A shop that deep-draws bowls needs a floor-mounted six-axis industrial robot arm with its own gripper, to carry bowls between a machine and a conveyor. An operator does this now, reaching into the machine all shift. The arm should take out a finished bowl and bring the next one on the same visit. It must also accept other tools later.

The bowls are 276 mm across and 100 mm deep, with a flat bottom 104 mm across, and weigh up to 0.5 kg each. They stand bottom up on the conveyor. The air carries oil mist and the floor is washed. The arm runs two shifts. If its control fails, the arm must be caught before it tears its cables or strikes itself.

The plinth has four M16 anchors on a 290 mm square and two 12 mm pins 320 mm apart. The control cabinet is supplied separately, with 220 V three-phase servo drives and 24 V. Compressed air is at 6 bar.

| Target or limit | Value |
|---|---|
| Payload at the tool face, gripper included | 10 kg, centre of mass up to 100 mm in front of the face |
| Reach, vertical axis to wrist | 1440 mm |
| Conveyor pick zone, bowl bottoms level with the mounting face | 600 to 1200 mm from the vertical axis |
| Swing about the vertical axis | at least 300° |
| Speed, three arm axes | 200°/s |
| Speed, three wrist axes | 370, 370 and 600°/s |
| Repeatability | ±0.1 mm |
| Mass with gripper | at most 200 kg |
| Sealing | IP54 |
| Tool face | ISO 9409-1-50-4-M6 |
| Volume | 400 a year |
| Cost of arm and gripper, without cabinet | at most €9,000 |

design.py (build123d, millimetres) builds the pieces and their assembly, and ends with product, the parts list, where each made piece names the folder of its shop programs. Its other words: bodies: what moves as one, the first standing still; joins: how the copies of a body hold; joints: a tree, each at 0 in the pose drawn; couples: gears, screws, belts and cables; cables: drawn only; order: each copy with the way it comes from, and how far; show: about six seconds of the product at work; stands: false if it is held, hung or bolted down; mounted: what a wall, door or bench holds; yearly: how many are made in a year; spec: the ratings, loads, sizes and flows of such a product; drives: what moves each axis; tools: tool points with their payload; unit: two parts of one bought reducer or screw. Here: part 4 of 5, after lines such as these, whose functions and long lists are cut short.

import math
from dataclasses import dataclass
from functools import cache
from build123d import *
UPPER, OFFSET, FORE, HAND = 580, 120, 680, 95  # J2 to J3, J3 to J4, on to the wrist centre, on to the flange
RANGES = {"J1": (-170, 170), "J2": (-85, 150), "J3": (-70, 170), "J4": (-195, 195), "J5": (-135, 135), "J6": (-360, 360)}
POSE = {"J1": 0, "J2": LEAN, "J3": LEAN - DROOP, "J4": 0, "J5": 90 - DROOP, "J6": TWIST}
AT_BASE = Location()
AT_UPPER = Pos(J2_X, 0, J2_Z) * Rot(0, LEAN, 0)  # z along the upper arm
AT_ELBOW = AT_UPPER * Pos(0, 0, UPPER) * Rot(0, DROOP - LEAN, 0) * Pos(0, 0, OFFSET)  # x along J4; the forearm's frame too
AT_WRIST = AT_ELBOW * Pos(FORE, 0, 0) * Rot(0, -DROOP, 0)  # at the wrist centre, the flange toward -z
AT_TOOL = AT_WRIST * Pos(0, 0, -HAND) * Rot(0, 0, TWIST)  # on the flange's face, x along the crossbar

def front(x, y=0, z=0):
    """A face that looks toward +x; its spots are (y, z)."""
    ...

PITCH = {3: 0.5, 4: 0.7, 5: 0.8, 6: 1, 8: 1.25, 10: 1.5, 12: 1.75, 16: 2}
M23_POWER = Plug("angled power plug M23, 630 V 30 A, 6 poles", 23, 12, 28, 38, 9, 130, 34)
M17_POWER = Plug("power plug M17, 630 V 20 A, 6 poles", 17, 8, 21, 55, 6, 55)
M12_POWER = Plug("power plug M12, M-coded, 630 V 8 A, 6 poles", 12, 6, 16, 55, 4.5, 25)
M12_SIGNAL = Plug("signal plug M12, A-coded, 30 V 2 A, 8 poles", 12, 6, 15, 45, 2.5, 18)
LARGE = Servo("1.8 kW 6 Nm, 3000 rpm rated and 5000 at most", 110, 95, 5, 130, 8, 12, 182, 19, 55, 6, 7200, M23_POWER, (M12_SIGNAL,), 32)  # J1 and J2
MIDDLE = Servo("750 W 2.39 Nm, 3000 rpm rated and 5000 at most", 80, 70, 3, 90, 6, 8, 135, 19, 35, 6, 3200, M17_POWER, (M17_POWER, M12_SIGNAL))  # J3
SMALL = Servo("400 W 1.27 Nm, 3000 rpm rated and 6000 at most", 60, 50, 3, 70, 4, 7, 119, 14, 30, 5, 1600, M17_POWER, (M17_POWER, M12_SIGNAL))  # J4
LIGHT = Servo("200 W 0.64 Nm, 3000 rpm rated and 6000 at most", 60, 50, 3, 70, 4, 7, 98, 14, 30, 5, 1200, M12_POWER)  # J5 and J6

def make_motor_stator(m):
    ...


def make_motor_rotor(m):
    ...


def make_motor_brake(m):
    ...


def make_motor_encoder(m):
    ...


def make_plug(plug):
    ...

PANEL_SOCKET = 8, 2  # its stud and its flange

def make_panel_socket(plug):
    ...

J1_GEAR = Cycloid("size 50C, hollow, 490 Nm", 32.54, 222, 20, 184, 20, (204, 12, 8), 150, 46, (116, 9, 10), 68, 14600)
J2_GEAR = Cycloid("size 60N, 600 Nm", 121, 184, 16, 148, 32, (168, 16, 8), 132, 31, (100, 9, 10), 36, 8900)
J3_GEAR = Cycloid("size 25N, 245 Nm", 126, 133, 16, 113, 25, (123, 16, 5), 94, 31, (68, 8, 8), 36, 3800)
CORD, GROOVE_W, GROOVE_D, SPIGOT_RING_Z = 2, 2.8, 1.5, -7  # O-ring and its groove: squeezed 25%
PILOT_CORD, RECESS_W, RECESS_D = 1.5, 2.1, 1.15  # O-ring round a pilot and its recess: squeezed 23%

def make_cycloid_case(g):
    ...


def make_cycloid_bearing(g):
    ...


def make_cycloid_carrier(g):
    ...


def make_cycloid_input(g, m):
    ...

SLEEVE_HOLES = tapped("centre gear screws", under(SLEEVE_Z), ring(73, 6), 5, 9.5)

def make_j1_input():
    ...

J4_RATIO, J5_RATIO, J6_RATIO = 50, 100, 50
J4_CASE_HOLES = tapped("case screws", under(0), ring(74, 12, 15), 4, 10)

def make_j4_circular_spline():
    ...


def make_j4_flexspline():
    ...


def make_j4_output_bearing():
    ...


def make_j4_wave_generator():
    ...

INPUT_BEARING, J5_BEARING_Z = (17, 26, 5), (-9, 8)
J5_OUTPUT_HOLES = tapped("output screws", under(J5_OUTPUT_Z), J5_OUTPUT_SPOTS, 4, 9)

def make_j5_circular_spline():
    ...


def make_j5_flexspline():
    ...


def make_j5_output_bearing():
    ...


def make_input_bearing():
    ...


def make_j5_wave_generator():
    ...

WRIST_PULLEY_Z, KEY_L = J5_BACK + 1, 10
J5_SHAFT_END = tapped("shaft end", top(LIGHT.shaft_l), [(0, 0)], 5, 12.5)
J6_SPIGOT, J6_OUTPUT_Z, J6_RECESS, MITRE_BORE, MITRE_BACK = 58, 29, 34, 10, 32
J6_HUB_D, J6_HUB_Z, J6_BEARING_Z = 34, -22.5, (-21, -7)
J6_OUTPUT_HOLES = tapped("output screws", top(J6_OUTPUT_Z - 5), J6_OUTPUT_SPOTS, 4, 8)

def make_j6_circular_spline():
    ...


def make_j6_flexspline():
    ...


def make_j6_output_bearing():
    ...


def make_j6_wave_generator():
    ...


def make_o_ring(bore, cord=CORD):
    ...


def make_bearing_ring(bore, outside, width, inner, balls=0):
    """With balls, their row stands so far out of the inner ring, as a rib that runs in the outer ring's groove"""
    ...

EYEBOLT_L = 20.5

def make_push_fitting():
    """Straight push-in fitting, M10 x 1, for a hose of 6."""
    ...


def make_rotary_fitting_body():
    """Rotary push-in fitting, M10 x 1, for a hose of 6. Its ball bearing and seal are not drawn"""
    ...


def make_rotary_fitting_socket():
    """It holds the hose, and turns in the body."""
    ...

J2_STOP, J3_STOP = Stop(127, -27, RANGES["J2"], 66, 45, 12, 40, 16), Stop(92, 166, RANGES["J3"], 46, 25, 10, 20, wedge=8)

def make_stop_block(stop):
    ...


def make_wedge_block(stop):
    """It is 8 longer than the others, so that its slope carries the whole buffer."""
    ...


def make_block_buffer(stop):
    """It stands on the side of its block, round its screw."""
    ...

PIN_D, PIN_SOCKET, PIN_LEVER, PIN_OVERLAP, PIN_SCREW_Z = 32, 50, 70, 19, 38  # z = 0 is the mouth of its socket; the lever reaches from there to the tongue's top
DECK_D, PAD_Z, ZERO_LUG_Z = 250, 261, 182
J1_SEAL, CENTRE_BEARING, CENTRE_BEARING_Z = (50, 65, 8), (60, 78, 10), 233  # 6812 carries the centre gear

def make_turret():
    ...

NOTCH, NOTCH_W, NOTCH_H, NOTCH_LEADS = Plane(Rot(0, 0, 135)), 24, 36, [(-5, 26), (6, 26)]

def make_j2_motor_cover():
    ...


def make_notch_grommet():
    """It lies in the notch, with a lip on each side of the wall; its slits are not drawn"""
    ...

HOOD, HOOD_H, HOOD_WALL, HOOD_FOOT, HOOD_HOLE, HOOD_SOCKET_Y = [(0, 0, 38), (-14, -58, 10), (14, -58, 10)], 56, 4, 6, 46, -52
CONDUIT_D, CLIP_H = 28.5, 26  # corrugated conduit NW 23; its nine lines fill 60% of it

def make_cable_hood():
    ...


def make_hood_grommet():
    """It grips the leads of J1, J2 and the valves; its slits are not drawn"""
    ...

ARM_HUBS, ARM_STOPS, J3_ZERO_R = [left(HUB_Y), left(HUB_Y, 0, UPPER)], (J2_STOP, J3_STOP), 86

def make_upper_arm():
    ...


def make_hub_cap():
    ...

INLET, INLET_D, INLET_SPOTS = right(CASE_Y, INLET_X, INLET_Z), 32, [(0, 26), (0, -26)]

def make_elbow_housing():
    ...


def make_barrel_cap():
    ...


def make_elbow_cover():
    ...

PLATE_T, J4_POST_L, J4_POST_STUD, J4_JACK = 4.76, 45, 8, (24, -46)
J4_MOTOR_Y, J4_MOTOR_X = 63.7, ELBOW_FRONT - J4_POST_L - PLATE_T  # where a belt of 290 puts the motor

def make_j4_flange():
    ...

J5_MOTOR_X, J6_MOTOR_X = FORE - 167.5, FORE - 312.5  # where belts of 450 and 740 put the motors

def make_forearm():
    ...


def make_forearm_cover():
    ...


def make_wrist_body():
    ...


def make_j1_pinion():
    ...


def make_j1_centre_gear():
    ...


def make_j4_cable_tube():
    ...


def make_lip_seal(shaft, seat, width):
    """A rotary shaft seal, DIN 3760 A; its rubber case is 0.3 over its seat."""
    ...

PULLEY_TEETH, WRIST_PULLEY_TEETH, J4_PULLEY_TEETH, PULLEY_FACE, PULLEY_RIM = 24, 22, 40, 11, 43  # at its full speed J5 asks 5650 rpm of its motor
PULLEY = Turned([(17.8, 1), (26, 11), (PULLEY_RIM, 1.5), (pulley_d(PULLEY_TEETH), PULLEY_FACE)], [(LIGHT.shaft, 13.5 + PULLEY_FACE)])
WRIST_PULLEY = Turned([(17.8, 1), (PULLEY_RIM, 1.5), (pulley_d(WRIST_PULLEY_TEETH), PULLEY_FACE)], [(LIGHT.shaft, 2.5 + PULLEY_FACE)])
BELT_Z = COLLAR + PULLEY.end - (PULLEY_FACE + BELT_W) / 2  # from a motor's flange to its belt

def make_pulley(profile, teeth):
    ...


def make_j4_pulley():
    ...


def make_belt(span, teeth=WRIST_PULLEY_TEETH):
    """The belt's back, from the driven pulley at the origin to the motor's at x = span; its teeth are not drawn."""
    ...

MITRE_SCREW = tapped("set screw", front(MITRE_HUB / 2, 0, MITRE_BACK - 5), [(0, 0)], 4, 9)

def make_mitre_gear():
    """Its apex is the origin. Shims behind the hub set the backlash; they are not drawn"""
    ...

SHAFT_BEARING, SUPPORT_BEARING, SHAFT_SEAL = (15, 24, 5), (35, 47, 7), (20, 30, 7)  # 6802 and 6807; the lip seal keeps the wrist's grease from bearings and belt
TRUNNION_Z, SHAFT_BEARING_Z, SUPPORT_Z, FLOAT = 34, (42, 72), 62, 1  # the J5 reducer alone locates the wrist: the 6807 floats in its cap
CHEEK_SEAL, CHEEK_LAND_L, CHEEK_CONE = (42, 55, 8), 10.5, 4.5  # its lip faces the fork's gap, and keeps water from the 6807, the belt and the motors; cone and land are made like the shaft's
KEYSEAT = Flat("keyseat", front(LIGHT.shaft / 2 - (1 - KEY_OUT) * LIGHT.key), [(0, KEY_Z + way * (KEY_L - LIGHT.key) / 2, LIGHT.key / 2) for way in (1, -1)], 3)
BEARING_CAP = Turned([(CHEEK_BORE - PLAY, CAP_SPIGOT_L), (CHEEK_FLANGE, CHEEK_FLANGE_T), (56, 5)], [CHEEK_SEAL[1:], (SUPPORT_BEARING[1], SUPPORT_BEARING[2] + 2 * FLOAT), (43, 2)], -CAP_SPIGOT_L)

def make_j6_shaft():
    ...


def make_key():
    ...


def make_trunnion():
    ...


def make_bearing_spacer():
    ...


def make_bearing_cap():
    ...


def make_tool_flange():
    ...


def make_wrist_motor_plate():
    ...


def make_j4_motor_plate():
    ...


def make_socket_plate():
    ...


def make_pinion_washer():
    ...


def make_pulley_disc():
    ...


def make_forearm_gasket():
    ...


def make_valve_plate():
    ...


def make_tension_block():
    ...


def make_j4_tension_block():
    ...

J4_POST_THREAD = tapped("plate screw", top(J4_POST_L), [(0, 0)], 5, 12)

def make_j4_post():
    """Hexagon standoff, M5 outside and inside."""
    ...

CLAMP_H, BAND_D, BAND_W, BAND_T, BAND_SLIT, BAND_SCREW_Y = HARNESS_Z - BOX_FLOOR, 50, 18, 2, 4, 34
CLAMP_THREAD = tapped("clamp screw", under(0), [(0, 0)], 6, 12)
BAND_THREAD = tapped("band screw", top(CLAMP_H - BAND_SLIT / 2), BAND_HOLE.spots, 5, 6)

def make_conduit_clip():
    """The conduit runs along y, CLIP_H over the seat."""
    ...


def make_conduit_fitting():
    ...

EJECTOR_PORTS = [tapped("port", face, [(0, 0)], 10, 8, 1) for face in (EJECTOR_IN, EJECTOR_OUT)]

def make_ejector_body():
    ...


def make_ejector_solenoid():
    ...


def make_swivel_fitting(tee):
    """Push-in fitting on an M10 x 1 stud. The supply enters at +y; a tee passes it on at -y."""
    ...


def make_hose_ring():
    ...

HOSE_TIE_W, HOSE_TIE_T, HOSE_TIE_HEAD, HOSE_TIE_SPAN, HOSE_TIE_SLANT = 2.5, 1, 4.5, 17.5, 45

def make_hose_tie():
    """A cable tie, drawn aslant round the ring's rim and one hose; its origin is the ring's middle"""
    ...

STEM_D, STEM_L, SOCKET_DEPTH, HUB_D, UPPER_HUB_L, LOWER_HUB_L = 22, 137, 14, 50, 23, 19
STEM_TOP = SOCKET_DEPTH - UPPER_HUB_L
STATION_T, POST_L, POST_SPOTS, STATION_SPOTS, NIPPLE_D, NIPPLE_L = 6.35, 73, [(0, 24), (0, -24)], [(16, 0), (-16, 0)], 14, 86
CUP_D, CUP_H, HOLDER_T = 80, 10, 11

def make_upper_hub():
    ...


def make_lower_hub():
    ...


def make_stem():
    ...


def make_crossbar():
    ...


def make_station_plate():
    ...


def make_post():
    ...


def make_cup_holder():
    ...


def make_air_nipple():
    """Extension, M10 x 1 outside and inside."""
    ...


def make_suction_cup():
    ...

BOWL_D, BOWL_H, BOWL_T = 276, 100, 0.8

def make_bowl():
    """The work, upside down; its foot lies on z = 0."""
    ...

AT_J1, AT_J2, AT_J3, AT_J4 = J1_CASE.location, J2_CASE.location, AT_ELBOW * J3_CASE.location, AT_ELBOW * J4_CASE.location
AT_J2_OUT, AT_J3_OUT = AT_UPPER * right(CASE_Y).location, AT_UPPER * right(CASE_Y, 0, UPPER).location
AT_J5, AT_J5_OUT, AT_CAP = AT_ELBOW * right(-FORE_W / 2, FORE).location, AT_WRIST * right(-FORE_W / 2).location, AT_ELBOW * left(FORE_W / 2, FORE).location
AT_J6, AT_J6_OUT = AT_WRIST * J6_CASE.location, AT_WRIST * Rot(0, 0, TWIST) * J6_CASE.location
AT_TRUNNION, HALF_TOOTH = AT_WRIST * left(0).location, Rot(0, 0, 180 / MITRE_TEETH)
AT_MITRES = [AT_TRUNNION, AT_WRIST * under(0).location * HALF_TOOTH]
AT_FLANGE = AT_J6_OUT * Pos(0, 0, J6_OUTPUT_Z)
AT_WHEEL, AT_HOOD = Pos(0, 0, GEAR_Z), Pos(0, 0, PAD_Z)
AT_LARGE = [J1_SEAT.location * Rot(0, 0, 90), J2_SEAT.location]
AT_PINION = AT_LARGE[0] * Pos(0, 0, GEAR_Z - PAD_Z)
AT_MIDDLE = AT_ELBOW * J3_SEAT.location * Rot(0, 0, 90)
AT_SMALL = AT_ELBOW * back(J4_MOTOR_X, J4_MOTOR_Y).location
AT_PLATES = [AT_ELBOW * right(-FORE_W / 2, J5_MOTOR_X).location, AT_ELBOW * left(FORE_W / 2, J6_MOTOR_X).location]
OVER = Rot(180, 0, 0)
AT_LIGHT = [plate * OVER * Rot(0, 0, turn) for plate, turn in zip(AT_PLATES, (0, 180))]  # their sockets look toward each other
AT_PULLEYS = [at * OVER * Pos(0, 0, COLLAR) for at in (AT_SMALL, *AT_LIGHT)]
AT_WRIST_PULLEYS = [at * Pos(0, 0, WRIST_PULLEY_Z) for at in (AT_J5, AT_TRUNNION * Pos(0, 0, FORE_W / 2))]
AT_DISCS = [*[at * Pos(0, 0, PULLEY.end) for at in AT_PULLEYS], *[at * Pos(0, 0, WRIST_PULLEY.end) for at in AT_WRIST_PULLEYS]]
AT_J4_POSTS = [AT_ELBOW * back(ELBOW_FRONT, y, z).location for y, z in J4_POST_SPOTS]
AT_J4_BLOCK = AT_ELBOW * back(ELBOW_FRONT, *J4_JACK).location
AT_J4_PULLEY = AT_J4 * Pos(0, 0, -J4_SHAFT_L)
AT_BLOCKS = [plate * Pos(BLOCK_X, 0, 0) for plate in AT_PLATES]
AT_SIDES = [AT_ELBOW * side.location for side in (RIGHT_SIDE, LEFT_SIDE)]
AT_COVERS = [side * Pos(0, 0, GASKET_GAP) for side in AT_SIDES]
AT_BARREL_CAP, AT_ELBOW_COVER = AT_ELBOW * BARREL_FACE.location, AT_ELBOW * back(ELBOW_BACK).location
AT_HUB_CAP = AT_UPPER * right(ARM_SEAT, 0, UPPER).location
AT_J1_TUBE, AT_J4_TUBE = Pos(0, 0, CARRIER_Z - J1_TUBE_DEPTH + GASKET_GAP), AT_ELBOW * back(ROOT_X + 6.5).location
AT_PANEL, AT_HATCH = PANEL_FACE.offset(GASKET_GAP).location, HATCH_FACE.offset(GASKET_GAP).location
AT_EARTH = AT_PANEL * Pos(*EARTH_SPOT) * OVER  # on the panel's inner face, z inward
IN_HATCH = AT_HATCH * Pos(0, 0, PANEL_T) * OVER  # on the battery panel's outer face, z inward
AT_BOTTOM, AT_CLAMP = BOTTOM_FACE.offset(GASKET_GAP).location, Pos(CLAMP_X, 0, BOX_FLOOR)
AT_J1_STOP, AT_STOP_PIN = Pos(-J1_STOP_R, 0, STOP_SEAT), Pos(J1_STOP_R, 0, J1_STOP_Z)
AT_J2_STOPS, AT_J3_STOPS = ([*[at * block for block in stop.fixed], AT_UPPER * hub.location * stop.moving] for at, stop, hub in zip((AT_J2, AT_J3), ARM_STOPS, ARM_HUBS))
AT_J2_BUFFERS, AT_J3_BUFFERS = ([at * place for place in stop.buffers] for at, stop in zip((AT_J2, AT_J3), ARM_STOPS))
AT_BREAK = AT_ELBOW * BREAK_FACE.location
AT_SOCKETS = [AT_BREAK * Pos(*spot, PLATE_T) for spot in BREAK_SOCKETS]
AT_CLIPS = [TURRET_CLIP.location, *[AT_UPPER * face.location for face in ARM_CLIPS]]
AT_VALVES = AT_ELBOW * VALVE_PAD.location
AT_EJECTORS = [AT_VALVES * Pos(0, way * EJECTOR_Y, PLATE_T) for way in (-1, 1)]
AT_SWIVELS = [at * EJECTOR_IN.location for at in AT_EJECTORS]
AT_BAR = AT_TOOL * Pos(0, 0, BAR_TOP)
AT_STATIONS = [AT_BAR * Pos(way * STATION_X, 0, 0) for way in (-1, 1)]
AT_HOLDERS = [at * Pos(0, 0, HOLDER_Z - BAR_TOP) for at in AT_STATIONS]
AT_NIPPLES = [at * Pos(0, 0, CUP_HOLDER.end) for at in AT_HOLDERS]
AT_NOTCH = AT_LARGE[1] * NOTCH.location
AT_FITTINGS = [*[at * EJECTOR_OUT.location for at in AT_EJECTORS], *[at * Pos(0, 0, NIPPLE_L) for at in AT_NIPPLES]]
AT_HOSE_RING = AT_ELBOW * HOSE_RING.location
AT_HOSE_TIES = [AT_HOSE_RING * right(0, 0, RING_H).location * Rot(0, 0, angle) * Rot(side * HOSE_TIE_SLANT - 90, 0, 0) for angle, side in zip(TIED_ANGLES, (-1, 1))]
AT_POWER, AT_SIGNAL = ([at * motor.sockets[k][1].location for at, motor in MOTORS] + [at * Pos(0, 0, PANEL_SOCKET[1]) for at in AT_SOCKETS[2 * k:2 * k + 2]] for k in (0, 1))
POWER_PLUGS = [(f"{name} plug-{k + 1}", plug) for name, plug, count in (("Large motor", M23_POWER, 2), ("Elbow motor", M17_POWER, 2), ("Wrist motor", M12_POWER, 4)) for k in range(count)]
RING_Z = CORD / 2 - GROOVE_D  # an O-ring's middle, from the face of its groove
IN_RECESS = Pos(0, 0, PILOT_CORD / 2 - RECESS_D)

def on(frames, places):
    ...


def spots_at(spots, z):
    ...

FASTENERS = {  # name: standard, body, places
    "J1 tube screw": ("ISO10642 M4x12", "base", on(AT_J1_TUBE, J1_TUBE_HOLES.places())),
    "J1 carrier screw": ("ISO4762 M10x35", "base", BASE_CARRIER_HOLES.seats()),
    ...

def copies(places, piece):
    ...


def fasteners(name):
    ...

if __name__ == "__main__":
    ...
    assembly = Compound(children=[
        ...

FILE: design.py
        AT_J3_STOPS[0] * make_wedge_block(J3_STOP),  # J3 wedge stop-1
        *copies(AT_J3_STOPS[1:], make_stop_block(J3_STOP)),  # J3 stop
        *copies(AT_J3_BUFFERS, make_block_buffer(J3_STOP)),  # J3 buffer
        # J1
        AT_J1 * make_cycloid_carrier(J1_GEAR),  # J1 reducer carrier-1
        AT_J1 * make_cycloid_case(J1_GEAR),  # J1 reducer case-1
        *copies([AT_J1 * Pos(0, 0, z) for z in J1_GEAR.bearings], make_cycloid_bearing(J1_GEAR)),  # J1 main bearing
        AT_J1 * make_j1_input(),  # J1 reducer input-1
        AT_J1 * Pos(0, 0, SPIGOT_RING_Z) * make_o_ring(J1_GEAR.rings[0]),  # J1 case O-ring-1
        AT_J1 * Pos(0, 0, J1_GEAR.output_z + RING_Z) * make_o_ring(J1_GEAR.rings[1]),  # J1 carrier O-ring-1
        AT_WHEEL * make_j1_centre_gear(),  # J1 centre gear-1
        Pos(0, 0, CENTRE_BEARING_Z) * make_bearing_ring(*CENTRE_BEARING, True, 3),  # Centre bearing inner ring-1
        Pos(0, 0, CENTRE_BEARING_Z) * make_bearing_ring(*CENTRE_BEARING, False, 3),  # Centre bearing outer ring-1
        AT_PINION * make_j1_pinion(),  # J1 pinion-1
        AT_PINION * OVER * make_pinion_washer(),  # Pinion washer-1
        AT_BASE * make_turret(),  # Turret-1
        Pos(0, 0, PAD_Z - J1_SEAL[2]) * make_lip_seal(*J1_SEAL),  # Lip seal-1
        *copies(on(AT_LARGE, [IN_RECESS]), make_o_ring(LARGE.pilot, PILOT_CORD)),  # Large motor O-ring
        *copies(AT_LARGE, make_motor_stator(LARGE)),  # Large motor stator
        *copies(AT_LARGE, make_motor_rotor(LARGE)),  # Large motor rotor
        *copies(AT_LARGE, make_motor_brake(LARGE)),  # Large motor brake
        *copies(AT_LARGE, make_motor_encoder(LARGE)),  # Large motor encoder
        *copies(AT_POWER[:2], make_plug(M23_POWER)),  # Large motor plug
        *copies(AT_POWER[2:4], make_plug(M17_POWER)),  # Elbow motor plug
        *copies(AT_POWER[4:], make_plug(M12_POWER)),  # Wrist motor plug
        *copies(AT_SIGNAL, make_plug(M12_SIGNAL)),  # Encoder plug
        AT_HOOD * make_cable_hood(),  # Cable hood-1
        AT_HOOD * Pos(0, 0, HOOD_H) * make_hood_grommet(),  # Hood grommet-1
        # J2
        AT_LARGE[1] * make_j2_motor_cover(),  # J2 motor cover-1
        AT_NOTCH * make_notch_grommet(),  # Cover grommet-1
        AT_J2 * make_cycloid_case(J2_GEAR),  # J2 reducer case-1
        *copies([AT_J2 * Pos(0, 0, z) for z in J2_GEAR.bearings], make_cycloid_bearing(J2_GEAR)),  # J2 main bearing
        AT_J2_OUT * make_cycloid_carrier(J2_GEAR),  # J2 reducer carrier-1
        AT_LARGE[1] * OVER * make_cycloid_input(J2_GEAR, LARGE),  # J2 reducer input-1
        AT_J2 * Pos(0, 0, SPIGOT_RING_Z) * make_o_ring(J2_GEAR.rings[0]),  # J2 case O-ring-1
        AT_J2 * Pos(0, 0, J2_GEAR.output_z + RING_Z) * make_o_ring(J2_GEAR.rings[1]),  # J2 carrier O-ring-1
        AT_UPPER * make_upper_arm(),  # Upper arm-1
        AT_HUB_CAP * make_hub_cap(),  # Hub cap-1
        *copies(AT_CLIPS, make_conduit_clip()),  # Conduit clip
        # J3
        AT_J3_OUT * make_cycloid_carrier(J3_GEAR),  # J3 reducer carrier-1
        AT_J3 * make_cycloid_case(J3_GEAR),  # J3 reducer case-1
        *copies([AT_J3 * Pos(0, 0, z) for z in J3_GEAR.bearings], make_cycloid_bearing(J3_GEAR)),  # J3 main bearing
        AT_MIDDLE * OVER * make_cycloid_input(J3_GEAR, MIDDLE),  # J3 reducer input-1
        AT_J3 * Pos(0, 0, SPIGOT_RING_Z) * make_o_ring(J3_GEAR.rings[0]),  # J3 case O-ring-1
        AT_J3 * Pos(0, 0, J3_GEAR.output_z + RING_Z) * make_o_ring(J3_GEAR.rings[1]),  # J3 carrier O-ring-1
        AT_ELBOW * make_elbow_housing(),  # Elbow housing-1
        AT_MIDDLE * IN_RECESS * make_o_ring(MIDDLE.pilot, PILOT_CORD),  # J3 motor O-ring-1
        AT_MIDDLE * make_motor_stator(MIDDLE),  # J3 motor stator-1
        AT_MIDDLE * make_motor_rotor(MIDDLE),  # J3 motor rotor-1
        AT_MIDDLE * make_motor_brake(MIDDLE),  # J3 motor brake-1
        AT_MIDDLE * make_motor_encoder(MIDDLE),  # J3 motor encoder-1
        AT_BARREL_CAP * make_barrel_cap(),  # Barrel cap-1
        AT_ELBOW_COVER * make_elbow_cover(),  # Elbow cover-1
        AT_BREAK * make_socket_plate(),  # Socket plate-1
        *copies(AT_SOCKETS[:2], make_panel_socket(M12_POWER)),  # Wrist power socket
        *copies(AT_SOCKETS[2:], make_panel_socket(M12_SIGNAL)),  # Wrist encoder socket
        AT_ELBOW * INLET.location * make_conduit_fitting(),  # Conduit fitting-1
        AT_VALVES * make_valve_plate(),  # Valve plate-1
        *copies(AT_EJECTORS, make_ejector_body()),  # Ejector
        *copies(AT_EJECTORS, make_ejector_solenoid()),  # Ejector solenoid
        AT_SWIVELS[0] * make_swivel_fitting(False),  # Hose elbow-1
        AT_SWIVELS[1] * make_swivel_fitting(True),  # Hose tee-1
        *copies(AT_FITTINGS[:2], make_push_fitting()),  # Push-in fitting
        # J4
        AT_ELBOW * make_j4_flange(),  # J4 flange-1
        AT_J4 * make_j4_circular_spline(),  # J4 circular spline-1
        AT_J4 * make_j4_flexspline(),  # J4 flexspline-1
        AT_J4 * make_j4_output_bearing(),  # J4 crossed-roller bearing-1
        AT_J4 * make_j4_wave_generator(),  # J4 wave generator-1
        AT_J4_PULLEY * make_j4_pulley(),  # J4 pulley-1
        AT_ELBOW * front(J4_MOTOR_X + BELT_Z).location * make_belt(J4_MOTOR_Y, J4_PULLEY_TEETH),  # J4 belt-1
        AT_SMALL * OVER * make_j4_motor_plate(),  # J4 motor plate-1
        *copies(AT_J4_POSTS, make_j4_post()),  # J4 post
        AT_J4_BLOCK * make_j4_tension_block(),  # J4 tension block-1
        AT_SMALL * make_motor_stator(SMALL),  # J4 motor stator-1
        AT_SMALL * make_motor_rotor(SMALL),  # J4 motor rotor-1
        AT_SMALL * make_motor_brake(SMALL),  # J4 motor brake-1
        AT_SMALL * make_motor_encoder(SMALL),  # J4 motor encoder-1
        *copies(AT_PULLEYS, make_pulley(PULLEY, PULLEY_TEETH)),  # Pulley
        *copies(AT_WRIST_PULLEYS, make_pulley(WRIST_PULLEY, WRIST_PULLEY_TEETH)),  # Wrist pulley
        *copies(AT_DISCS, make_pulley_disc()),  # Pulley disc
        AT_J4_TUBE * make_j4_cable_tube(),  # J4 cable tube-1
        AT_ELBOW * make_forearm(),  # Forearm-1
        *copies(AT_SIDES, make_forearm_gasket()),  # Forearm gasket
        *copies(AT_COVERS, make_forearm_cover()),  # Forearm cover
        AT_HOSE_RING * make_hose_ring(),  # Hose ring-1
        *copies(AT_HOSE_TIES, make_hose_tie()),  # Hose tie
        # J5
        *copies(AT_PLATES, make_wrist_motor_plate()),  # Wrist motor plate
        *copies(AT_BLOCKS, make_tension_block()),  # Tension block
        *copies(AT_LIGHT, make_motor_stator(LIGHT)),  # Wrist motor stator
        *copies(AT_LIGHT, make_motor_rotor(LIGHT)),  # Wrist motor rotor
        *copies(AT_LIGHT, make_motor_brake(LIGHT)),  # Wrist motor brake
        *copies(AT_LIGHT, make_motor_encoder(LIGHT)),  # Wrist motor encoder
        AT_J5 * Pos(0, 0, BELT_Z) * make_belt(J5_MOTOR_X - FORE),  # J5 belt-1
        AT_J5 * make_j5_circular_spline(),  # J5 circular spline-1
        AT_J5_OUT * make_j5_flexspline(),  # J5 flexspline-1
        AT_J5 * make_j5_output_bearing(),  # J5 crossed-roller bearing-1
        AT_J5 * make_j5_wave_generator(),  # J5 wave generator-1
        *copies(on(AT_J5, [Pos(0, 0, z) for z in J5_BEARING_Z]), make_input_bearing()),  # J5 input bearing
        AT_WRIST * make_wrist_body(),  # Wrist body-1
        AT_TRUNNION * make_trunnion(),  # Trunnion-1
        AT_TRUNNION * Pos(0, 0, SUPPORT_Z) * make_bearing_ring(*SUPPORT_BEARING, True),  # Support bearing inner ring-1
        AT_TRUNNION * Pos(0, 0, SUPPORT_Z) * make_bearing_ring(*SUPPORT_BEARING, False),  # Support bearing outer ring-1
        AT_CAP * make_bearing_cap(),  # Bearing cap-1
        AT_CAP * Pos(0, 0, BEARING_CAP.start) * make_lip_seal(*CHEEK_SEAL),  # Cheek seal-1
        # J6
        AT_CAP * Pos(0, 0, BELT_Z) * make_belt(J6_MOTOR_X - FORE),  # J6 belt-1
        AT_TRUNNION * make_j6_shaft(),  # J6 shaft-1
        AT_TRUNNION * KEYSEAT.face.location * make_key(),  # Key-1
        *copies([AT_TRUNNION * Pos(0, 0, z) for z in SHAFT_BEARING_Z], make_bearing_ring(*SHAFT_BEARING, True)),  # Shaft bearing inner ring
        *copies([AT_TRUNNION * Pos(0, 0, z) for z in SHAFT_BEARING_Z], make_bearing_ring(*SHAFT_BEARING, False)),  # Shaft bearing outer ring
        AT_TRUNNION * Pos(0, 0, SHAFT_BEARING_Z[0] + SHAFT_BEARING[2]) * make_bearing_spacer(),  # Bearing spacer-1
        AT_TRUNNION * Pos(0, 0, TRUNNION_Z) * make_lip_seal(*SHAFT_SEAL),  # Shaft seal-1
        AT_J6 * IN_RECESS * make_o_ring(J6_SPIGOT, PILOT_CORD),  # J6 case O-ring-1
        *copies(AT_MITRES, make_mitre_gear()),  # Mitre gear
        AT_J6 * make_j6_circular_spline(),  # J6 circular spline-1
        AT_J6_OUT * make_j6_flexspline(),  # J6 flexspline-1
        AT_J6 * make_j6_output_bearing(),  # J6 crossed-roller bearing-1
        AT_J6 * HALF_TOOTH * make_j6_wave_generator(),  # J6 wave generator-1
        *copies(on(AT_J6, [Pos(0, 0, z) for z in J6_BEARING_Z]), make_input_bearing()),  # J6 input bearing
        AT_FLANGE * make_tool_flange(),  # Tool flange-1
        # gripper
        AT_TOOL * make_upper_hub(),  # Upper hub-1
        AT_TOOL * Pos(0, 0, STEM_TOP - STEM_L) * make_stem(),  # Stem-1
        AT_BAR * make_lower_hub(),  # Lower hub-1
        AT_BAR * make_crossbar(),  # Crossbar-1
        *copies(AT_STATIONS, make_station_plate()),  # Station plate
        *copies(on(AT_STATIONS, spots_at(POST_SPOTS, -POST_L)), make_post()),  # Post
        *copies(AT_HOLDERS, make_cup_holder()),  # Cup holder
        *copies(AT_NIPPLES, make_air_nipple()),  # Air nipple
        *copies(AT_FITTINGS[2:], make_rotary_fitting_body()),  # Rotary fitting body
        *copies(AT_FITTINGS[2:], make_rotary_fitting_socket()),  # Rotary fitting socket
        *copies(AT_HOLDERS, make_suction_cup()),  # Suction cup
        AT_HOLDERS[0] * Pos(0, 0, -CUP_H) * make_bowl(),  # Bowl-1
        # fasteners
        *fasteners("J1 tube screw"),  # J1 tube screw
        *fasteners("J1 carrier screw"),  # J1 carrier screw
        *fasteners("Panel screw"),  # Panel screw
        *fasteners("Connector screw"),  # Connector screw
        *fasteners("Earth screw"),  # Earth screw
        *fasteners("Earth nut"),  # Earth nut
        *fasteners("Hatch screw"),  # Hatch screw
        *fasteners("Clamp standoff"),  # Clamp standoff
        *fasteners("Board standoff"),  # Board standoff
        *fasteners("Clamp screw"),  # Clamp screw
        *fasteners("Board screw"),  # Board screw
        *fasteners("Cable clamp screw"),  # Cable clamp screw
        *fasteners("Band screw"),  # Band screw
        *fasteners("Bottom cover screw"),  # Bottom cover screw
        *fasteners("Foot plug"),  # Foot plug
        *fasteners("Base grease plug"),  # Base grease plug
        *fasteners("J1 stop screw"),  # J1 stop screw
        *fasteners("Stop pin screw"),  # Stop pin screw
        *fasteners("J2 stop dowel"),  # J2 stop dowel
        *fasteners("J2 stop screw"),  # J2 stop screw
        *fasteners("J3 stop screw"),  # J3 stop screw
        *fasteners("Buffer screw"),  # Buffer screw
        *fasteners("J1 case screw"),  # J1 case screw
        *fasteners("Centre gear screw"),  # Centre gear screw
        *fasteners("Pinion screw"),  # Pinion screw
        *fasteners("Large motor screw"),  # Large motor screw
        *fasteners("Input gear screw"),  # Input gear screw
        *fasteners("Motor cover screw"),  # Motor cover screw
        *fasteners("Hood screw"),  # Hood screw
        *fasteners("Deck plug"),  # Deck plug
        *fasteners("Turret grease plug"),  # Turret grease plug

        *fasteners("J2 case screw"),  # J2 case screw
        *fasteners("Clip screw"),  # Clip screw
        *fasteners("J2 carrier screw"),  # J2 carrier screw
        *fasteners("J3 carrier screw"),  # J3 carrier screw
        *fasteners("Arm grease plug"),  # Arm grease plug
        *fasteners("Hub cap screw"),  # Hub cap screw
        *fasteners("J3 case screw"),  # J3 case screw
        *fasteners("J3 motor screw"),  # J3 motor screw
        *fasteners("Elbow grease plug"),  # Elbow grease plug
        *fasteners("Barrel cap screw"),  # Barrel cap screw
        *fasteners("Elbow cover screw"),  # Elbow cover screw
        *fasteners("Conduit fitting screw"),  # Conduit fitting screw
        *fasteners("Valve plate screw"),  # Valve plate screw
        *fasteners("Ejector screw"),  # Ejector screw
        *fasteners("J4 flange dowel"),  # J4 flange dowel
        *fasteners("J4 flange washer"),  # J4 flange washer
        *fasteners("J4 flange screw"),  # J4 flange screw
        *fasteners("Socket plate screw"),  # Socket plate screw
        *fasteners("J4 case screw"),  # J4 case screw
        *fasteners("J4 motor screw"),  # J4 motor screw
        *fasteners("J4 plate washer"),  # J4 plate washer
        *fasteners("J4 plate screw"),  # J4 plate screw
        *fasteners("J4 block screw"),  # J4 block screw
        *fasteners("J4 adjusting screw"),  # J4 adjusting screw
        *fasteners("J4 pulley set screw"),  # J4 pulley set screw
        *fasteners("Pulley screw"),  # Pulley screw
        *fasteners("J4 output screw"),  # J4 output screw
        *fasteners("J4 tube screw"),  # J4 tube screw
        *fasteners("Cheek screw"),  # Cheek screw
        *fasteners("Wrist motor screw"),  # Wrist motor screw
        *fasteners("Motor plate washer"),  # Motor plate washer
        *fasteners("Motor plate screw"),  # Motor plate screw
        *fasteners("Tension block screw"),  # Tension block screw
        *fasteners("Adjusting screw"),  # Adjusting screw
        *fasteners("Forearm cover screw"),  # Forearm cover screw
        *fasteners("Hose ring screw"),  # Hose ring screw
        *fasteners("J5 output screw"),  # J5 output screw
        *fasteners("Trunnion screw"),  # Trunnion screw
        *fasteners("J6 case screw"),  # J6 case screw
        *fasteners("Wrist grease plug"),  # Wrist grease plug
        *fasteners("Mitre set screw"),  # Mitre set screw
        *fasteners("Tool flange screw"),  # Tool flange screw
        *fasteners("Tool flange dowel"),  # Tool flange dowel
        *fasteners("Gripper dowel"),  # Gripper dowel
        *fasteners("Gripper screw"),  # Gripper screw
        *fasteners("Upper stem screw"),  # Upper stem screw
        *fasteners("Lower stem screw"),  # Lower stem screw
        *fasteners("Hub set screw"),  # Hub set screw
        *fasteners("Crossbar screw"),  # Crossbar screw
        *fasteners("Station screw"),  # Station screw
        *fasteners("Post screw"),  # Post screw
    ])


# ================================================================ the product
ORANGE, GREY, BLACK = "#ee3f16 paint", "dark grey paint", "black paint"


def each(name, *numbers):
    """Copies of a piece by their numbers; of a fastener, all of them if none is given."""
    return [f"{name}-{k}" for k in numbers or range(1, len(FASTENERS[name][2]) + 1 if name in FASTENERS else 2)]


def upto(first, last):
    return range(first, last + 1)


def one(*names):
    return [name if name[-1].isdigit() and "-" in name[-3:] or name[0] == "@" else f"{name}-1" for name in names]


def made(name, material, finish, **more):
    return {name: {"folder": name.lower().replace(" ", "_"), "material": material, "finish": finish, **more}}


def bought(name, what, material, finish, grams=None, threads=(), **more):
    return {name: {"bought": what, "material": material, "finish": finish, **({"grams": round(grams)} if grams else {}), **({"threads": list(threads)} if threads else {}), **more}}


def thread(male, d, pitch, z0, z1, at=Location()):
    return {"male": male, "d": d, "pitch": pitch, "from": list((at * Pos(0, 0, z0)).position), "to": list((at * Pos(0, 0, z1)).position)}


def motor_pieces(name, m):
    what = f"AC servo motor 220 V {m.rating}, frame {m.frame}, with 24 V brake, absolute encoder and shaft seal"
    return {
        **bought(f"{name} stator", what, "steel", BLACK, 0.55 * m.grams),
        **bought(f"{name} rotor", what, "steel", "steel", 0.25 * m.grams, m.end_thread.threads()),
        **bought(f"{name} brake", what, "steel", BLACK, 0.16 * m.grams),
        **bought(f"{name} encoder", what, "PBT-GF30", "black plastic", 0.04 * m.grams, [thread(True, plug.thread, 1, 0, plug.thread_l, face.location) for plug, face in m.sockets]),
    }


def cycloid_pieces(joint, g, input_share, input_threads=()):
    what = f"cycloidal reducer {g.rating}, {g.ratio}:1, with two angular-contact main bearings"
    return {
        **bought(f"{joint} reducer case", what, "steel", ORANGE, 0.37 * g.grams),
        **bought(f"{joint} reducer carrier", what, "steel", "steel", (0.58 - input_share) * g.grams, g.output_holes.threads()),
        **bought(f"{joint} main bearing", what, "steel", "chrome", 0.025 * g.grams),
        **bought(f"{joint} reducer input", what, "steel", "blackened steel", input_share * g.grams, input_threads),
        **{f"{joint} {face} O-ring": {"bought": f"ORING {bore:g}x{CORD}"} for face, bore in zip(("case", "carrier"), g.rings)},
    }


STRAIN_WAVE = "strain wave reducer {}, with crossed-roller output bearing"
J5_UNIT, J6_UNIT = f"size 17, {J5_RATIO}:1, 31 Nm, with input shaft", f"size 17, {J6_RATIO}:1, 21 Nm, with input shaft"


def strain_wave_pieces(joint, what, grams, finishes, threads):
    what = STRAIN_WAVE.format(what)
    parts = zip(("circular spline", "flexspline", "wave generator", "crossed-roller bearing"), grams, (*finishes, "steel", "chrome"), (*threads, ()))
    return {name: piece for part, mass, finish, tapped_ in parts for name, piece in bought(f"{joint} {part}", what, "steel", finish, mass, tapped_).items()}


IRON, DUCTILE, CAST_AL, AL, STEEL, SHEET_STEEL = "cast iron", "ductile iron", "aluminium A356", "aluminium 6061-T6", "steel C45", "mild steel S235"
GEAR_STEEL, EJECTOR = "case-hardening steel 16MnCr5", "vacuum ejector with 24 V 1.5 W supply and blow-off valves, silencer, check valve and vacuum switch"
ROTARY_FITTING = "rotary push-in fitting 6 mm, M10x1, a rotary joint on a ball bearing, for vacuum and 10 bar"
PAINTED = "J2 case screw", "J3 case screw", "Motor cover screw", "J4 flange screw", "J4 flange washer", "J6 case screw", "J2 stop screw", "J3 stop screw"  # their heads get the last coat
PIECES = {
    **made("Base", IRON, GREY), **made("Turret", DUCTILE, ORANGE), **made("Upper arm", DUCTILE, ORANGE),
    **{k: v for name in ("J2 motor cover", "Elbow housing", "Barrel cap", "Elbow cover", "J4 flange", "Forearm", "Forearm cover", "Wrist body") for k, v in made(name, CAST_AL, ORANGE).items()},
    **made("J1 pinion", GEAR_STEEL, "steel"), **made("J1 centre gear", GEAR_STEEL, "steel"), **made("Pinion washer", SHEET_STEEL, "blackened steel"),
    **made("J1 cable tube", STEEL, "blackened steel"), **made("J4 cable tube", "acetal (POM)", "white plastic"),
    **made("J1 stop", STEEL, "blackened steel"), **made("J1 stop pin", SHEET_STEEL, "zinc steel"), **made("J2 stop", STEEL, ORANGE), **made("J3 stop", STEEL, ORANGE), **made("J3 wedge stop", STEEL, ORANGE), **made("J1 buffer", "rubber", "black rubber"),
    **made("Hub cap", AL, "aluminium"), **made("Cable hood", "PA12", "black plastic"), **made("Bottom cover", "steel DC01", "zinc steel"),
    **made("Pulley", AL, "aluminium"), **made("J4 pulley", AL, "aluminium"), **made("Pulley disc", SHEET_STEEL, "zinc steel"), **made("Wrist pulley", AL, "aluminium"),
    **made("Wrist motor plate", SHEET_STEEL, "zinc steel"), **made("J4 motor plate", SHEET_STEEL, "zinc steel"), **made("Tension block", SHEET_STEEL, "zinc steel"),
    **made("J4 tension block", SHEET_STEEL, "zinc steel"), **made("Socket plate", SHEET_STEEL, "zinc steel"),
    **made("J6 shaft", STEEL, "steel"), **made("Trunnion", STEEL, "blackened steel"), **made("Bearing spacer", STEEL, "steel"), **made("Bearing cap", AL, "aluminium"), **made("Tool flange", STEEL, "zinc steel"),
    **made("Connector panel", SHEET_STEEL, "zinc steel"), **made("Battery panel", "steel DC01", GREY), **made("Battery clamp", "steel DC01", "zinc steel"), **made("Valve plate", SHEET_STEEL, BLACK),
    **{k: v for name in ("Panel gasket", "Hatch gasket", "Tube gasket", "Bottom gasket", "Forearm gasket", "Clamp insert") for k, v in made(name, "rubber NBR", "black rubber").items()},
    **made("Battery pad", "foam", "black foam"), **made("Battery board", "FR4", "green"), **made("Hose ring", "PA12", "#3a2fc0 plastic"),
    **{k: v for name in ("Upper hub", "Lower hub", "Stem", "Crossbar", "Station plate", "Post", "Cup holder") for k, v in made(name, AL, "aluminium").items()},
    **motor_pieces("Large motor", LARGE), **motor_pieces("J3 motor", MIDDLE), **motor_pieces("J4 motor", SMALL), **motor_pieces("Wrist motor", LIGHT),
    **cycloid_pieces("J1", J1_GEAR, 0.06, SLEEVE_HOLES.threads()), **cycloid_pieces("J2", J2_GEAR, 0.03), **cycloid_pieces("J3", J3_GEAR, 0.05),
    **strain_wave_pieces("J4", f"size 25, hollow, {J4_RATIO}:1, 51 Nm", (600, 950, 450, 150), ("steel", ORANGE), (J4_CASE_HOLES.threads(), (), ())),
    **strain_wave_pieces("J5", J5_UNIT, (430, 200, 170, 70), ("blackened steel", "steel"), ((), J5_OUTPUT_HOLES.threads(), J5_SHAFT_END.threads())),
    **bought("J5 input bearing", STRAIN_WAVE.format(J5_UNIT), "steel", "chrome", 8),
    **strain_wave_pieces("J6", J6_UNIT, (540, 150, 130, 60), (ORANGE, "steel"), ((), J6_OUTPUT_HOLES.threads(), ())),
    **bought("J6 input bearing", STRAIN_WAVE.format(J6_UNIT), "steel", "chrome", 8),
    **bought("J4 belt", "toothed belt HTD 290-5M-9", "rubber CR", "black rubber", 10), **bought("J5 belt", "toothed belt HTD 450-5M-9", "rubber CR", "black rubber", 16), **bought("J6 belt", "toothed belt HTD 740-5M-9", "rubber CR", "black rubber", 26),
    **bought("Mitre gear", "mitre gear module 1.5, 24 teeth, bore 10, hardened and lapped", "steel", "blackened steel", 70, MITRE_SCREW.threads()),
    **bought("Key", f"parallel key DIN 6885 A 5x5x{KEY_L}", "steel", "steel"),
    "Shaft bearing inner ring": {"bought": "BEARING 6802"}, "Shaft bearing outer ring": {"bought": "BEARING 6802"},
    **bought("Support bearing inner ring", "ball bearing 6807-2RS, 35x47x7", "steel", "chrome", 10), **bought("Support bearing outer ring", "ball bearing 6807-2RS, 35x47x7", "steel", "chrome", 17),
    **{f"{name} O-ring": {"bought": f"ORING {bore}x{PILOT_CORD}"} for name, bore in (("Large motor", LARGE.pilot), ("J3 motor", MIDDLE.pilot), ("J6 case", J6_SPIGOT))},
    **bought("Lip seal", "rotary shaft seal DIN 3760 A 50x65x8", "rubber NBR", "black rubber", 18),
    **bought("Shaft seal", "rotary shaft seal DIN 3760 A 20x30x7", "rubber FKM", "black rubber", 5),
    **bought("Cheek seal", "rotary shaft seal DIN 3760 A 42x55x8, with stainless spring", "rubber NBR", "black rubber", 14),
    **bought("Centre bearing inner ring", "ball bearing 6812, 60x78x10", "steel", "chrome", 50), **bought("Centre bearing outer ring", "ball bearing 6812, 60x78x10", "steel", "chrome", 54),
    **{k: v for name, stop in zip(("J2 buffer", "J3 buffer"), ARM_STOPS) for k, v in bought(name, f"polyurethane block buffer {stop.length}x{stop.height}x{stop.buffer}, 95 Shore A", "rubber PU", "#d9441e rubber").items()},
    **bought("Eyebolt", "lifting eyebolt DIN 580 M12, 340 kg", "steel", "zinc steel", 180, [thread(True, 12, PITCH[12], 0, -EYEBOLT_L)]),
    **bought("J4 post", f"hexagon standoff M5x{J4_POST_L}, male and female", "steel", "zinc steel", None, [thread(True, 5, PITCH[5], 0, -J4_POST_STUD), *J4_POST_THREAD.threads()]),
    **bought("Power connector", "heavy-duty connector 24B, bulkhead housing with modular insert, 500 V: 6 x 40 A, 24 x 16 A, 12 x 10 A", "aluminium", "light grey paint", 380),
    **bought("Signal socket", "push-pull signal socket, size 2K, M20x1, 32 poles", "brass", "chrome", 45, [thread(True, 20, 1, 0, -14)]),
    **{k: v for name, plug in (("Large motor plug", M23_POWER), ("Elbow motor plug", M17_POWER), ("Wrist motor plug", M12_POWER), ("Encoder plug", M12_SIGNAL))
       for k, v in bought(name, plug.rating, "brass", "chrome", plug.grams, [thread(False, plug.thread, 1, 0, plug.thread_l)]).items()},
    **{k: v for name, plug in (("Wrist power socket", M12_POWER), ("Wrist encoder socket", M12_SIGNAL))
       for k, v in bought(name, f"panel socket for a {plug.rating}", "brass", "chrome", 12, [thread(True, plug.thread, 1, 0, -PANEL_SOCKET[0]), thread(True, plug.thread, 1, PANEL_SOCKET[1], PANEL_SOCKET[1] + plug.thread_l)]).items()},
    **bought("Encoder battery", "lithium thionyl chloride cell ER17505 3.6 V 3.4 Ah with leads and plug", "steel", "blue plastic", 26),
    **bought("Earth lug", "ring terminal M5 for 4 mm2", "copper", "zinc steel"),
    **bought("Cable clamp", f"slit band clamp {BAND_D} with an M6 foot", "steel", "zinc steel", 80, CLAMP_THREAD.threads() + BAND_THREAD.threads()),
    **bought("Hood grommet", f"slit cable grommet {HOOD_HOLE} for five cables", "rubber NBR", "black rubber"), **bought("Cover grommet", f"slit edge grommet {NOTCH_W}x{NOTCH_H} for two cables", "rubber NBR", "black rubber"),
    **bought("Conduit clip", f"conduit clip for corrugated conduit {CONDUIT_D}", "PA6", "black plastic"), **bought("Conduit fitting", f"straight flanged fitting for corrugated conduit {CONDUIT_D}", "PA6", "black plastic"),
    **bought("Bulkhead union", "push-in bulkhead union 8 mm", "brass", "chrome", 22, [thread(True, 14, 1, 0, -12)]),
    **bought("Push-in fitting", "push-in fitting 6 mm, M10x1", "brass", "brass", 14, [thread(True, 10, 1, 0, -6)]),
    **bought("Rotary fitting body", ROTARY_FITTING, "brass", "brass", 24, [thread(True, 10, 1, 0, -6)]), **bought("Rotary fitting socket", ROTARY_FITTING, "brass", "brass", 12),
    **bought("Hose tie", f"cable tie {HOSE_TIE_W}x100", "PA6", "#3a2fc0 plastic"),
    **bought("Hose tee", "push-in swivel tee 8 mm, M10x1", "brass", "chrome", 20, [thread(True, 10, 1, 0, -6)]), **bought("Hose elbow", "push-in swivel elbow 8 mm, M10x1", "brass", "chrome", 16, [thread(True, 10, 1, 0, -6)]),
    **bought("Ejector", EJECTOR, "aluminium", "aluminium", 260, [t for port in EJECTOR_PORTS for t in port.threads()]), **bought("Ejector solenoid", EJECTOR, "PA6", "black plastic", 80),
    **bought("Air nipple", f"extension nipple M10x1, {NIPPLE_L} long", "brass", "chrome", None, [thread(True, 10, 1, 0, -8), thread(False, 10, 1, NIPPLE_L, NIPPLE_L - 8)]),
    **bought("Suction cup", f"flat suction cup {CUP_D} mm with bonded M10x1 nipple", "rubber NBR", "black rubber", 45, [thread(True, 10, 1, 0, 8)]),
    **bought("Bowl", f"deep-drawn bowl {BOWL_D} mm", "aluminium", "#c9c2a0 paint", prop=True),
    **{name: {"bought": size, **({"finish": ORANGE} if name in PAINTED else {})} for name, (size, _, _) in FASTENERS.items()},
    **{k: v for name in ("J2 stop dowel", "Tool flange dowel") for k, v in bought(name, f"hardened dowel pin {FASTENERS[name][0]}", "steel", "steel").items()},
}


def motor_case(name, k=1):
    return [f"{name} {part}-{k}" for part in ("stator", "brake", "encoder")]


def motor(name, k=1):
    return [*motor_case(name, k), f"{name} rotor-{k}"]


def cycloid_case(joint):
    return [*one(f"{joint} reducer case", f"{joint} case O-ring"), *each(f"{joint} main bearing", 1, 2)]


def cycloid(joint):
    return [*one(f"{joint} reducer case", f"{joint} reducer carrier"), *each(f"{joint} main bearing", 1, 2)]


def strain_wave(joint):
    return one(*(f"{joint} {part}" for part in ("circular spline", "flexspline", "wave generator", "crossed-roller bearing")))


def pulley(k):
    return [f"Pulley-{k}" if k <= 3 else f"Wrist pulley-{k - 3}", f"Pulley disc-{k}", f"Pulley screw-{k}"]


def stop_block(joint, k):
    """The first of J3's blocks is the one with the wedge."""
    if joint == "J3":
        return f"J3 stop-{k - 1}" if k > 1 else "J3 wedge stop-1"
    return f"{joint} stop-{k}"


def stop_blocks(joint, *numbers):
    return [name for k in numbers for name in (stop_block(joint, k), *each(f"{joint} stop screw", 2 * k - 1, 2 * k))]


def plugs(*numbers):
    return [name for k in numbers for name in (POWER_PLUGS[k - 1][0], f"Encoder plug-{k}")]


BODIES = {
    "base": [],
    "turret": [*one("Turret", "Lip seal", "Centre bearing outer ring", "Cable hood", "Hood grommet", "J2 motor cover", "Cover grommet", "Conduit clip", "Clip screw"), *cycloid_case("J1"), *cycloid_case("J2"), *motor_case("Large motor", 1), *motor_case("Large motor", 2),
               *plugs(1, 2), *each("Large motor O-ring", 1, 2), "J1 stop pin-1", *stop_blocks("J2", 1, 2), *each("J2 stop dowel", 1, 2), *each("J2 buffer", 1, 2), *each("Buffer screw", 1, 2)],
    "J1 input": one("J1 reducer input", "J1 centre gear", "Centre bearing inner ring"),
    "J1 rotor": one("Large motor rotor-1", "J1 pinion", "Pinion washer"),
    "upper arm": [*one("Upper arm", "Hub cap", "J2 reducer carrier", "J2 carrier O-ring", "J3 reducer carrier", "J3 carrier O-ring"), *each("Conduit clip", 2, 3), *each("Clip screw", 2, 3), *stop_blocks("J2", 3), "J2 stop dowel-3", *stop_blocks("J3", 3)],
    "J2 rotor": one("Large motor rotor-2", "J2 reducer input", "Input gear screw-1"),
    "elbow": [*one("Elbow housing", "Barrel cap", "Elbow cover", "Conduit fitting", "Valve plate", "Hose tee", "Hose elbow", "Bulkhead union-2", "J4 flange", "J4 circular spline", "J4 belt", "J4 motor plate", "J3 motor O-ring"),
              *one("J4 tension block", "Socket plate"), *each("Wrist power socket", 1, 2), *each("Wrist encoder socket", 1, 2),
              *cycloid_case("J3"), *motor_case("J3 motor"), *motor_case("J4 motor"), *plugs(3, 4, 7, 8), *each("J4 post", *upto(1, 4)), *each("Ejector", 1, 2), *each("Ejector solenoid", 1, 2),
              *each("Push-in fitting", 1, 2), *stop_blocks("J3", 1, 2), *each("J3 buffer", 1, 2), *each("Buffer screw", 3, 4)],
    "J3 rotor": one("J3 motor rotor", "J3 reducer input", "Input gear screw-2"),
    "forearm": [*one("Forearm", "J4 flexspline", "J4 crossed-roller bearing", "J4 cable tube", "Hose ring", "J5 belt", "J6 belt", "J5 circular spline", "J5 crossed-roller bearing", "J5 input bearing-2", "Bearing cap", "Cheek seal", "Support bearing outer ring"),
                *[f"{name}-{k}" for name in ("Forearm gasket", "Forearm cover", "Wrist motor plate", "Tension block", "Hose tie") for k in (1, 2)], *motor_case("Wrist motor", 1), *motor_case("Wrist motor", 2), *plugs(5, 6)],
    "J4 input": one("J4 wave generator", "J4 pulley"),
    "J4 rotor": ["J4 motor rotor-1", *pulley(1)],
    "wrist": [*one("Wrist body", "J5 flexspline", "J5 input bearing-1", "Trunnion", "Shaft seal", "Support bearing inner ring", "J6 circular spline", "J6 crossed-roller bearing", "J6 case O-ring"), *each("Shaft bearing outer ring", 1, 2),
              *each("J6 input bearing", 1, 2)],
    "J5 input": ["J5 wave generator-1", *pulley(4)],
    "J5 rotor": ["Wrist motor rotor-1", *pulley(2)],
    "hand": [*one("J6 flexspline", "Tool flange", "Upper hub", "Stem", "Lower hub", "Crossbar", "Bowl"), *[f"{name}-{k}" for name in ("Station plate", "Cup holder", "Air nipple", "Suction cup") for k in (1, 2)],
             *each("Post", *upto(1, 4)), *each("Rotary fitting body", 1, 2)],
    **{f"hose swivel {k}": each("Rotary fitting socket", k) for k in (1, 2)},
    "J6 input": one("J6 wave generator", "Mitre gear-2", "Mitre set screw-2"),
    "J6 shaft": [*one("J6 shaft", "Key", "Bearing spacer", "Mitre gear-1", "Mitre set screw-1"), *each("Shaft bearing inner ring", 1, 2), *pulley(5)],
    "J6 rotor": ["Wrist motor rotor-2", *pulley(3)],
}
for fastener, (_, body, _) in FASTENERS.items():
    if body:
        BODIES[body] += each(fastener)


def point(at, x=0, y=0, z=0):
    return [round(v, 4) for v in (at * Pos(x, y, z)).position]


def way(at, x=0, y=0, z=1):
    return [round(v, 6) for v in ((at * Pos(x, y, z)).position - at.position).normalized()]


def hinge(name, on_, moves, at, sense=1):
    limits = {"range": [limit - POSE[name] for limit in RANGES[name]]} if name in RANGES else {}
    return {"name": name, "type": "hinge", "on": on_, "moves": moves, "at": point(at), "axis": way(at, z=sense), **limits}


def put(names, at=Location(), travel=80, **direction):
    """The copies come from the frame's +z, or from the direction given in it."""
    return {"put": one(*names.split(", ")) if isinstance(names, str) else names, "from": way(at, **({"z": 0, **direction} if direction else {})), "travel": travel}


def screw(name, *numbers, travel=None):
    size, _, places = FASTENERS[name]
    return put(each(name, *numbers), places[numbers[0] - 1 if numbers else 0], travel or 60 + float((size.split("x") + [0])[1]))


def first(names):
    return {"put": one(*names.split(", ")) if isinstance(names, str) else names}


def group(name, *steps):
    return {"group": name, "steps": list(steps)}


def ringed(joint, at):
    """The O-rings of a cycloidal reducer go into their grooves."""
    return [put(f"{joint} case O-ring", at, z=-1), put(f"{joint} carrier O-ring", at)]


def stop_steps(joint, k):
    at = {"J1": [AT_J1_STOP], "J2": AT_J2_STOPS, "J3": AT_J3_STOPS}[joint][k - 1]
    dowel = [put(f"J2 stop dowel-{k}", at, 40)] if joint == "J2" else []
    return [*dowel, put(stop_block(joint, k), at, 40), screw(f"{joint} stop screw", 2 * k - 1, 2 * k)]


def buffer_steps(joint, buffers, screws):
    return [step for k, at, n in zip((1, 2), buffers, screws) for step in (*stop_steps(joint, k), put(f"{joint} buffer-{k}", at, 20), screw("Buffer screw", n, travel=50))]


def plug_steps(k):
    return [put([name], at[k - 1], plug.thread_l + 2) for name, at, plug in zip(plugs(k), (AT_POWER, AT_SIGNAL), (POWER_PLUGS[k - 1][1], M12_SIGNAL))]


def wrist_plug_steps(k):
    """From its place: off the thread, past the socket's nose, and out by the window behind the motor."""
    moves = (-7, 0, 0), (0, 0, 14.5), (6, 0, 0), (0, 0, 50)
    return [{"put": [name], "path": [[math.hypot(*move) * v for v in way(AT_LIGHT[k - 1], *move)] for move in moves]} for name in plugs(k + 4)]


def geared_motor(joint, parts, at, k, *more):
    """The input gear is screwed to its motor on the bench."""
    return group(f"{joint} motor", first(parts), put(f"{joint} reducer input", at, z=-1), screw("Input gear screw", k), *more)


def pulley_steps(k):
    return [put(pulley(k)[:1], AT_DISCS[k - 1], 40)]


def disc_steps(*numbers):
    return [step for k in numbers for step in (put(f"Pulley disc-{k}", AT_DISCS[k - 1], 20), screw("Pulley screw", k))]


def wrist_drive_steps(k):
    plate, screws = AT_PLATES[k - 1], upto(4 * k - 3, 4 * k)
    return [
        group(f"J{k + 4} motor", first(motor("Wrist motor", k)), put(f"Wrist motor plate-{k}", plate), screw("Wrist motor screw", *screws), *pulley_steps(k + 1)),
        put(f"@J{k + 4} motor", plate, 130), screw("Motor plate washer", *screws), screw("Motor plate screw", *screws), *wrist_plug_steps(k),
        put(f"Tension block-{k}", plate), screw("Tension block screw", 2 * k - 1, 2 * k), screw("Adjusting screw", k, travel=25),
    ]


def wrist_belt_steps(k):
    return [*pulley_steps(k + 3), put(f"J{k + 4} belt", AT_PLATES[k - 1], 30), *disc_steps(k + 1, k + 3)]


# Machined faces that have no O-ring or gasket (motor and elbow covers, hood and its conduit, barrel cap, J4 flange, trunnion, wrist cheeks, J5 output) get liquid sealant, which is not drawn
ORDER = [
    first("Base"), screw("Foot plug"), screw("Base grease plug"), put(each("Eyebolt", *upto(1, 4)), travel=30), put("Tube gasket", travel=40), put("J1 cable tube", travel=40), screw("J1 tube screw"),
    *stop_steps("J1", 1), put("J1 buffer", travel=40),
    group("cable clamp", first("Cable clamp"), *[put([insert], travel=30, x=1) for insert in each("Clamp insert", 1, 2, 3)], screw("Band screw")), {"put": ["@cable clamp"], "path": [[0, 0, 3], [140, 0, 0], [0, 0, -120]]}, screw("Cable clamp screw"),
    group("connector panel", first("Connector panel"), put("Signal socket, Bulkhead union-1", AT_PANEL), put("Power connector", AT_PANEL), screw("Connector screw"),
          screw("Earth screw"), put("Earth lug", AT_EARTH, 30), put("Earth nut", AT_EARTH, 30)),
    put("Panel gasket", AT_PANEL), put("@connector panel", AT_PANEL), screw("Panel screw"),
    group("battery clamp", first("Battery clamp"), put("Battery pad", IN_HATCH, z=-1)),
    group("batteries", first("Battery panel"), put(each("Clamp standoff") + each("Board standoff"), AT_HATCH), put("Battery board", IN_HATCH), screw("Board screw"),
          put("Encoder battery-1", IN_HATCH), put("Encoder battery-2", IN_HATCH), put("@battery clamp", IN_HATCH), screw("Clamp screw")),
    put("Hatch gasket", AT_HATCH), put("@batteries", AT_HATCH), screw("Hatch screw"),
    group("J1 reducer", first([*cycloid("J1"), "J1 reducer input-1"]), *ringed("J1", AT_J1), put("J1 centre gear"), screw("Centre gear screw"), put("Centre bearing inner ring, Centre bearing outer ring")),
    group("turret", first("Turret"), put("@J1 reducer", AT_J1, 120), screw("J1 case screw"), screw("Deck plug", travel=20)),
    put("@turret", travel=200), screw("J1 carrier screw", travel=140), put("J1 stop pin", travel=PIN_SOCKET + 10, z=-1), screw("Stop pin screw"), put("Lip seal"),
    put("Cable hood"), screw("Hood screw"), put("Hood grommet", travel=20),
    group("J1 motor", first(motor("Large motor", 1)), put("J1 pinion", z=-1), put("Pinion washer", z=-1), screw("Pinion screw")),
    put("Large motor O-ring-1"), put("@J1 motor", travel=120), screw("Large motor screw", *upto(1, 4), travel=200), *plug_steps(1),
    group("J2 reducer", first(cycloid("J2")), *ringed("J2", AT_J2)),
    put("@J2 reducer", AT_J2, 120), screw("J2 case screw"), *buffer_steps("J2", AT_J2_BUFFERS, (1, 2)), geared_motor("J2", motor("Large motor", 2), AT_LARGE[1], 1),
    put("Large motor O-ring-2", AT_LARGE[1]), put("@J2 motor", AT_LARGE[1], 120), screw("Large motor screw", *upto(5, 8), travel=200), *plug_steps(2),
    *[screw("Turret grease plug", k) for k in upto(1, 4)], put("Conduit clip-1"), screw("Clip screw", 1),
    group("J2 cover", first("J2 motor cover"), put("Cover grommet", AT_LARGE[1], 45, z=-1)), put("@J2 cover", AT_LARGE[1], 220), screw("Motor cover screw", travel=240),
    group("upper arm", first("Upper arm"), *stop_steps("J2", 3), *stop_steps("J3", 3), screw("Arm grease plug"), put(each("Conduit clip", 2, 3), AT_J2), screw("Clip screw", 2, 3)),
    put("@upper arm", AT_J2), screw("J2 carrier screw"),
    group("J3 reducer", first(cycloid("J3")), *ringed("J3", AT_J3)), geared_motor("J3", motor("J3 motor"), AT_MIDDLE, 2, *plug_steps(3)),
    group("elbow", first("Elbow housing"), put("@J3 reducer", AT_J3, 120), screw("J3 case screw"), *buffer_steps("J3", AT_J3_BUFFERS, (3, 4)), screw("Elbow grease plug", 1), screw("Elbow grease plug", 2),
          put("J3 motor O-ring", AT_MIDDLE, 220), put("@J3 motor", AT_MIDDLE, 220), screw("J3 motor screw", travel=180), screw("J4 flange dowel"), put("Conduit fitting", AT_J3), screw("Conduit fitting screw")),
    put("@elbow", AT_MIDDLE), screw("J3 carrier screw"), put("Hub cap", AT_J3), screw("Hub cap screw"),
    group("J6 shaft", first("J6 shaft"), put("Mitre gear-1", AT_TRUNNION, z=-1), screw("Mitre set screw", 1)),
    group("trunnion", first("Trunnion"), put("Shaft bearing inner ring-1, Shaft bearing outer ring-1", AT_TRUNNION, z=-1), put("Shaft seal", AT_TRUNNION, z=-1), put("Bearing spacer", AT_TRUNNION),
          put("Shaft bearing inner ring-2, Shaft bearing outer ring-2", AT_TRUNNION),
          put("@J6 shaft", AT_TRUNNION, 100, z=-1), put("Key", AT_TRUNNION, 20, x=1)),
    group("bearing cap", first("Bearing cap"), put("Support bearing inner ring, Support bearing outer ring", AT_CAP, z=-1), put("Cheek seal", AT_CAP, z=-1)),
    group("tool flange", first("Tool flange"), put(each("Tool flange dowel"), AT_J6, 30, z=-1)),
    group("J6 reducer", first(strain_wave("J6") + each("J6 input bearing", 1, 2)), put("Mitre gear-2", AT_WRIST), screw("Mitre set screw", 2), put("@tool flange", AT_J6), screw("Tool flange screw")),
    group("J4 motor", first(motor("J4 motor")), put("J4 motor plate", AT_J4), screw("J4 motor screw", travel=130), *plug_steps(4), *pulley_steps(1), put("J4 belt", AT_J4, 30), *disc_steps(1)),
    group("forearm", first("Forearm"), put("Wrist body", AT_WRIST, 120, x=1), put(strain_wave("J5") + each("J5 input bearing", 1, 2), AT_J5), screw("Cheek screw", *upto(1, 8)), screw("J5 output screw", travel=130),
          put("@trunnion", AT_TRUNNION), screw("Trunnion screw"), put("@bearing cap", AT_CAP), screw("Cheek screw", *upto(9, 16)),
          put("J6 case O-ring", AT_J6), put("@J6 reducer", AT_J6), screw("J6 case screw"), screw("Wrist grease plug"), *wrist_drive_steps(1), *wrist_drive_steps(2), *wrist_belt_steps(1), *wrist_belt_steps(2),
          put("J4 cable tube", AT_J4_TUBE, 30), screw("J4 tube screw"), put(strain_wave("J4"), AT_J4, 160, z=-1), screw("J4 output screw"),
          put("J4 flange", AT_J4, 120, z=-1), screw("J4 case screw"), put("J4 pulley", AT_J4, z=-1), screw("J4 pulley set screw"),
          put(each("J4 post", *upto(1, 4)), AT_SMALL), put("J4 tension block", AT_SMALL), screw("J4 block screw"), put("@J4 motor", AT_SMALL),
          screw("J4 plate washer"), screw("J4 plate screw"), screw("J4 adjusting screw", travel=30)),
    put("@forearm", AT_J4, 200),
    *[{"put": each(name, k, k + 1), "path": [[35 * v for v in way(AT_J4)], [0, side * 150, 0]]} for name in ("J4 flange washer", "J4 flange screw") for k, side in ((1, 1), (3, -1))],
    group("socket plate", first("Socket plate"), put(each("Wrist power socket", 1, 2) + each("Wrist encoder socket", 1, 2), AT_BREAK)),
    put("@socket plate", AT_BREAK), screw("Socket plate screw"), *plug_steps(7), *plug_steps(8),
    *[step for k in (1, 2) for step in (put(f"Forearm gasket-{k}", AT_SIDES[k - 1], 50), put(f"Forearm cover-{k}", AT_SIDES[k - 1], 50), screw("Forearm cover screw", *upto(8 * k - 7, 8 * k)))],
    put("Barrel cap", AT_BARREL_CAP), screw("Barrel cap screw"),
    put("Valve plate", AT_VALVES), screw("Valve plate screw"), *[put(f"Ejector-{k}, Ejector solenoid-{k}", AT_VALVES) for k in (1, 2)], screw("Ejector screw"),
    put(each("Push-in fitting", 1, 2), AT_FITTINGS[0], 20), put("Hose elbow, Hose tee", AT_VALVES), put("Hose ring", AT_ELBOW), screw("Hose ring screw"),
    group("elbow cover", first("Elbow cover"), put("Bulkhead union-2", AT_ELBOW_COVER)), put("@elbow cover", AT_VALVES, 110, x=-1), screw("Elbow cover screw"),  # it slides in under the valve plate
    put("Bottom gasket", AT_BOTTOM, 30), put("Bottom cover", AT_BOTTOM, 30), screw("Bottom cover screw"),
    group("stem", first("Upper hub"), screw("Gripper dowel"), put("Stem", z=-1), screw("Upper stem screw"), screw("Hub set screw", 1)), put("@stem", z=-1), screw("Gripper screw"),
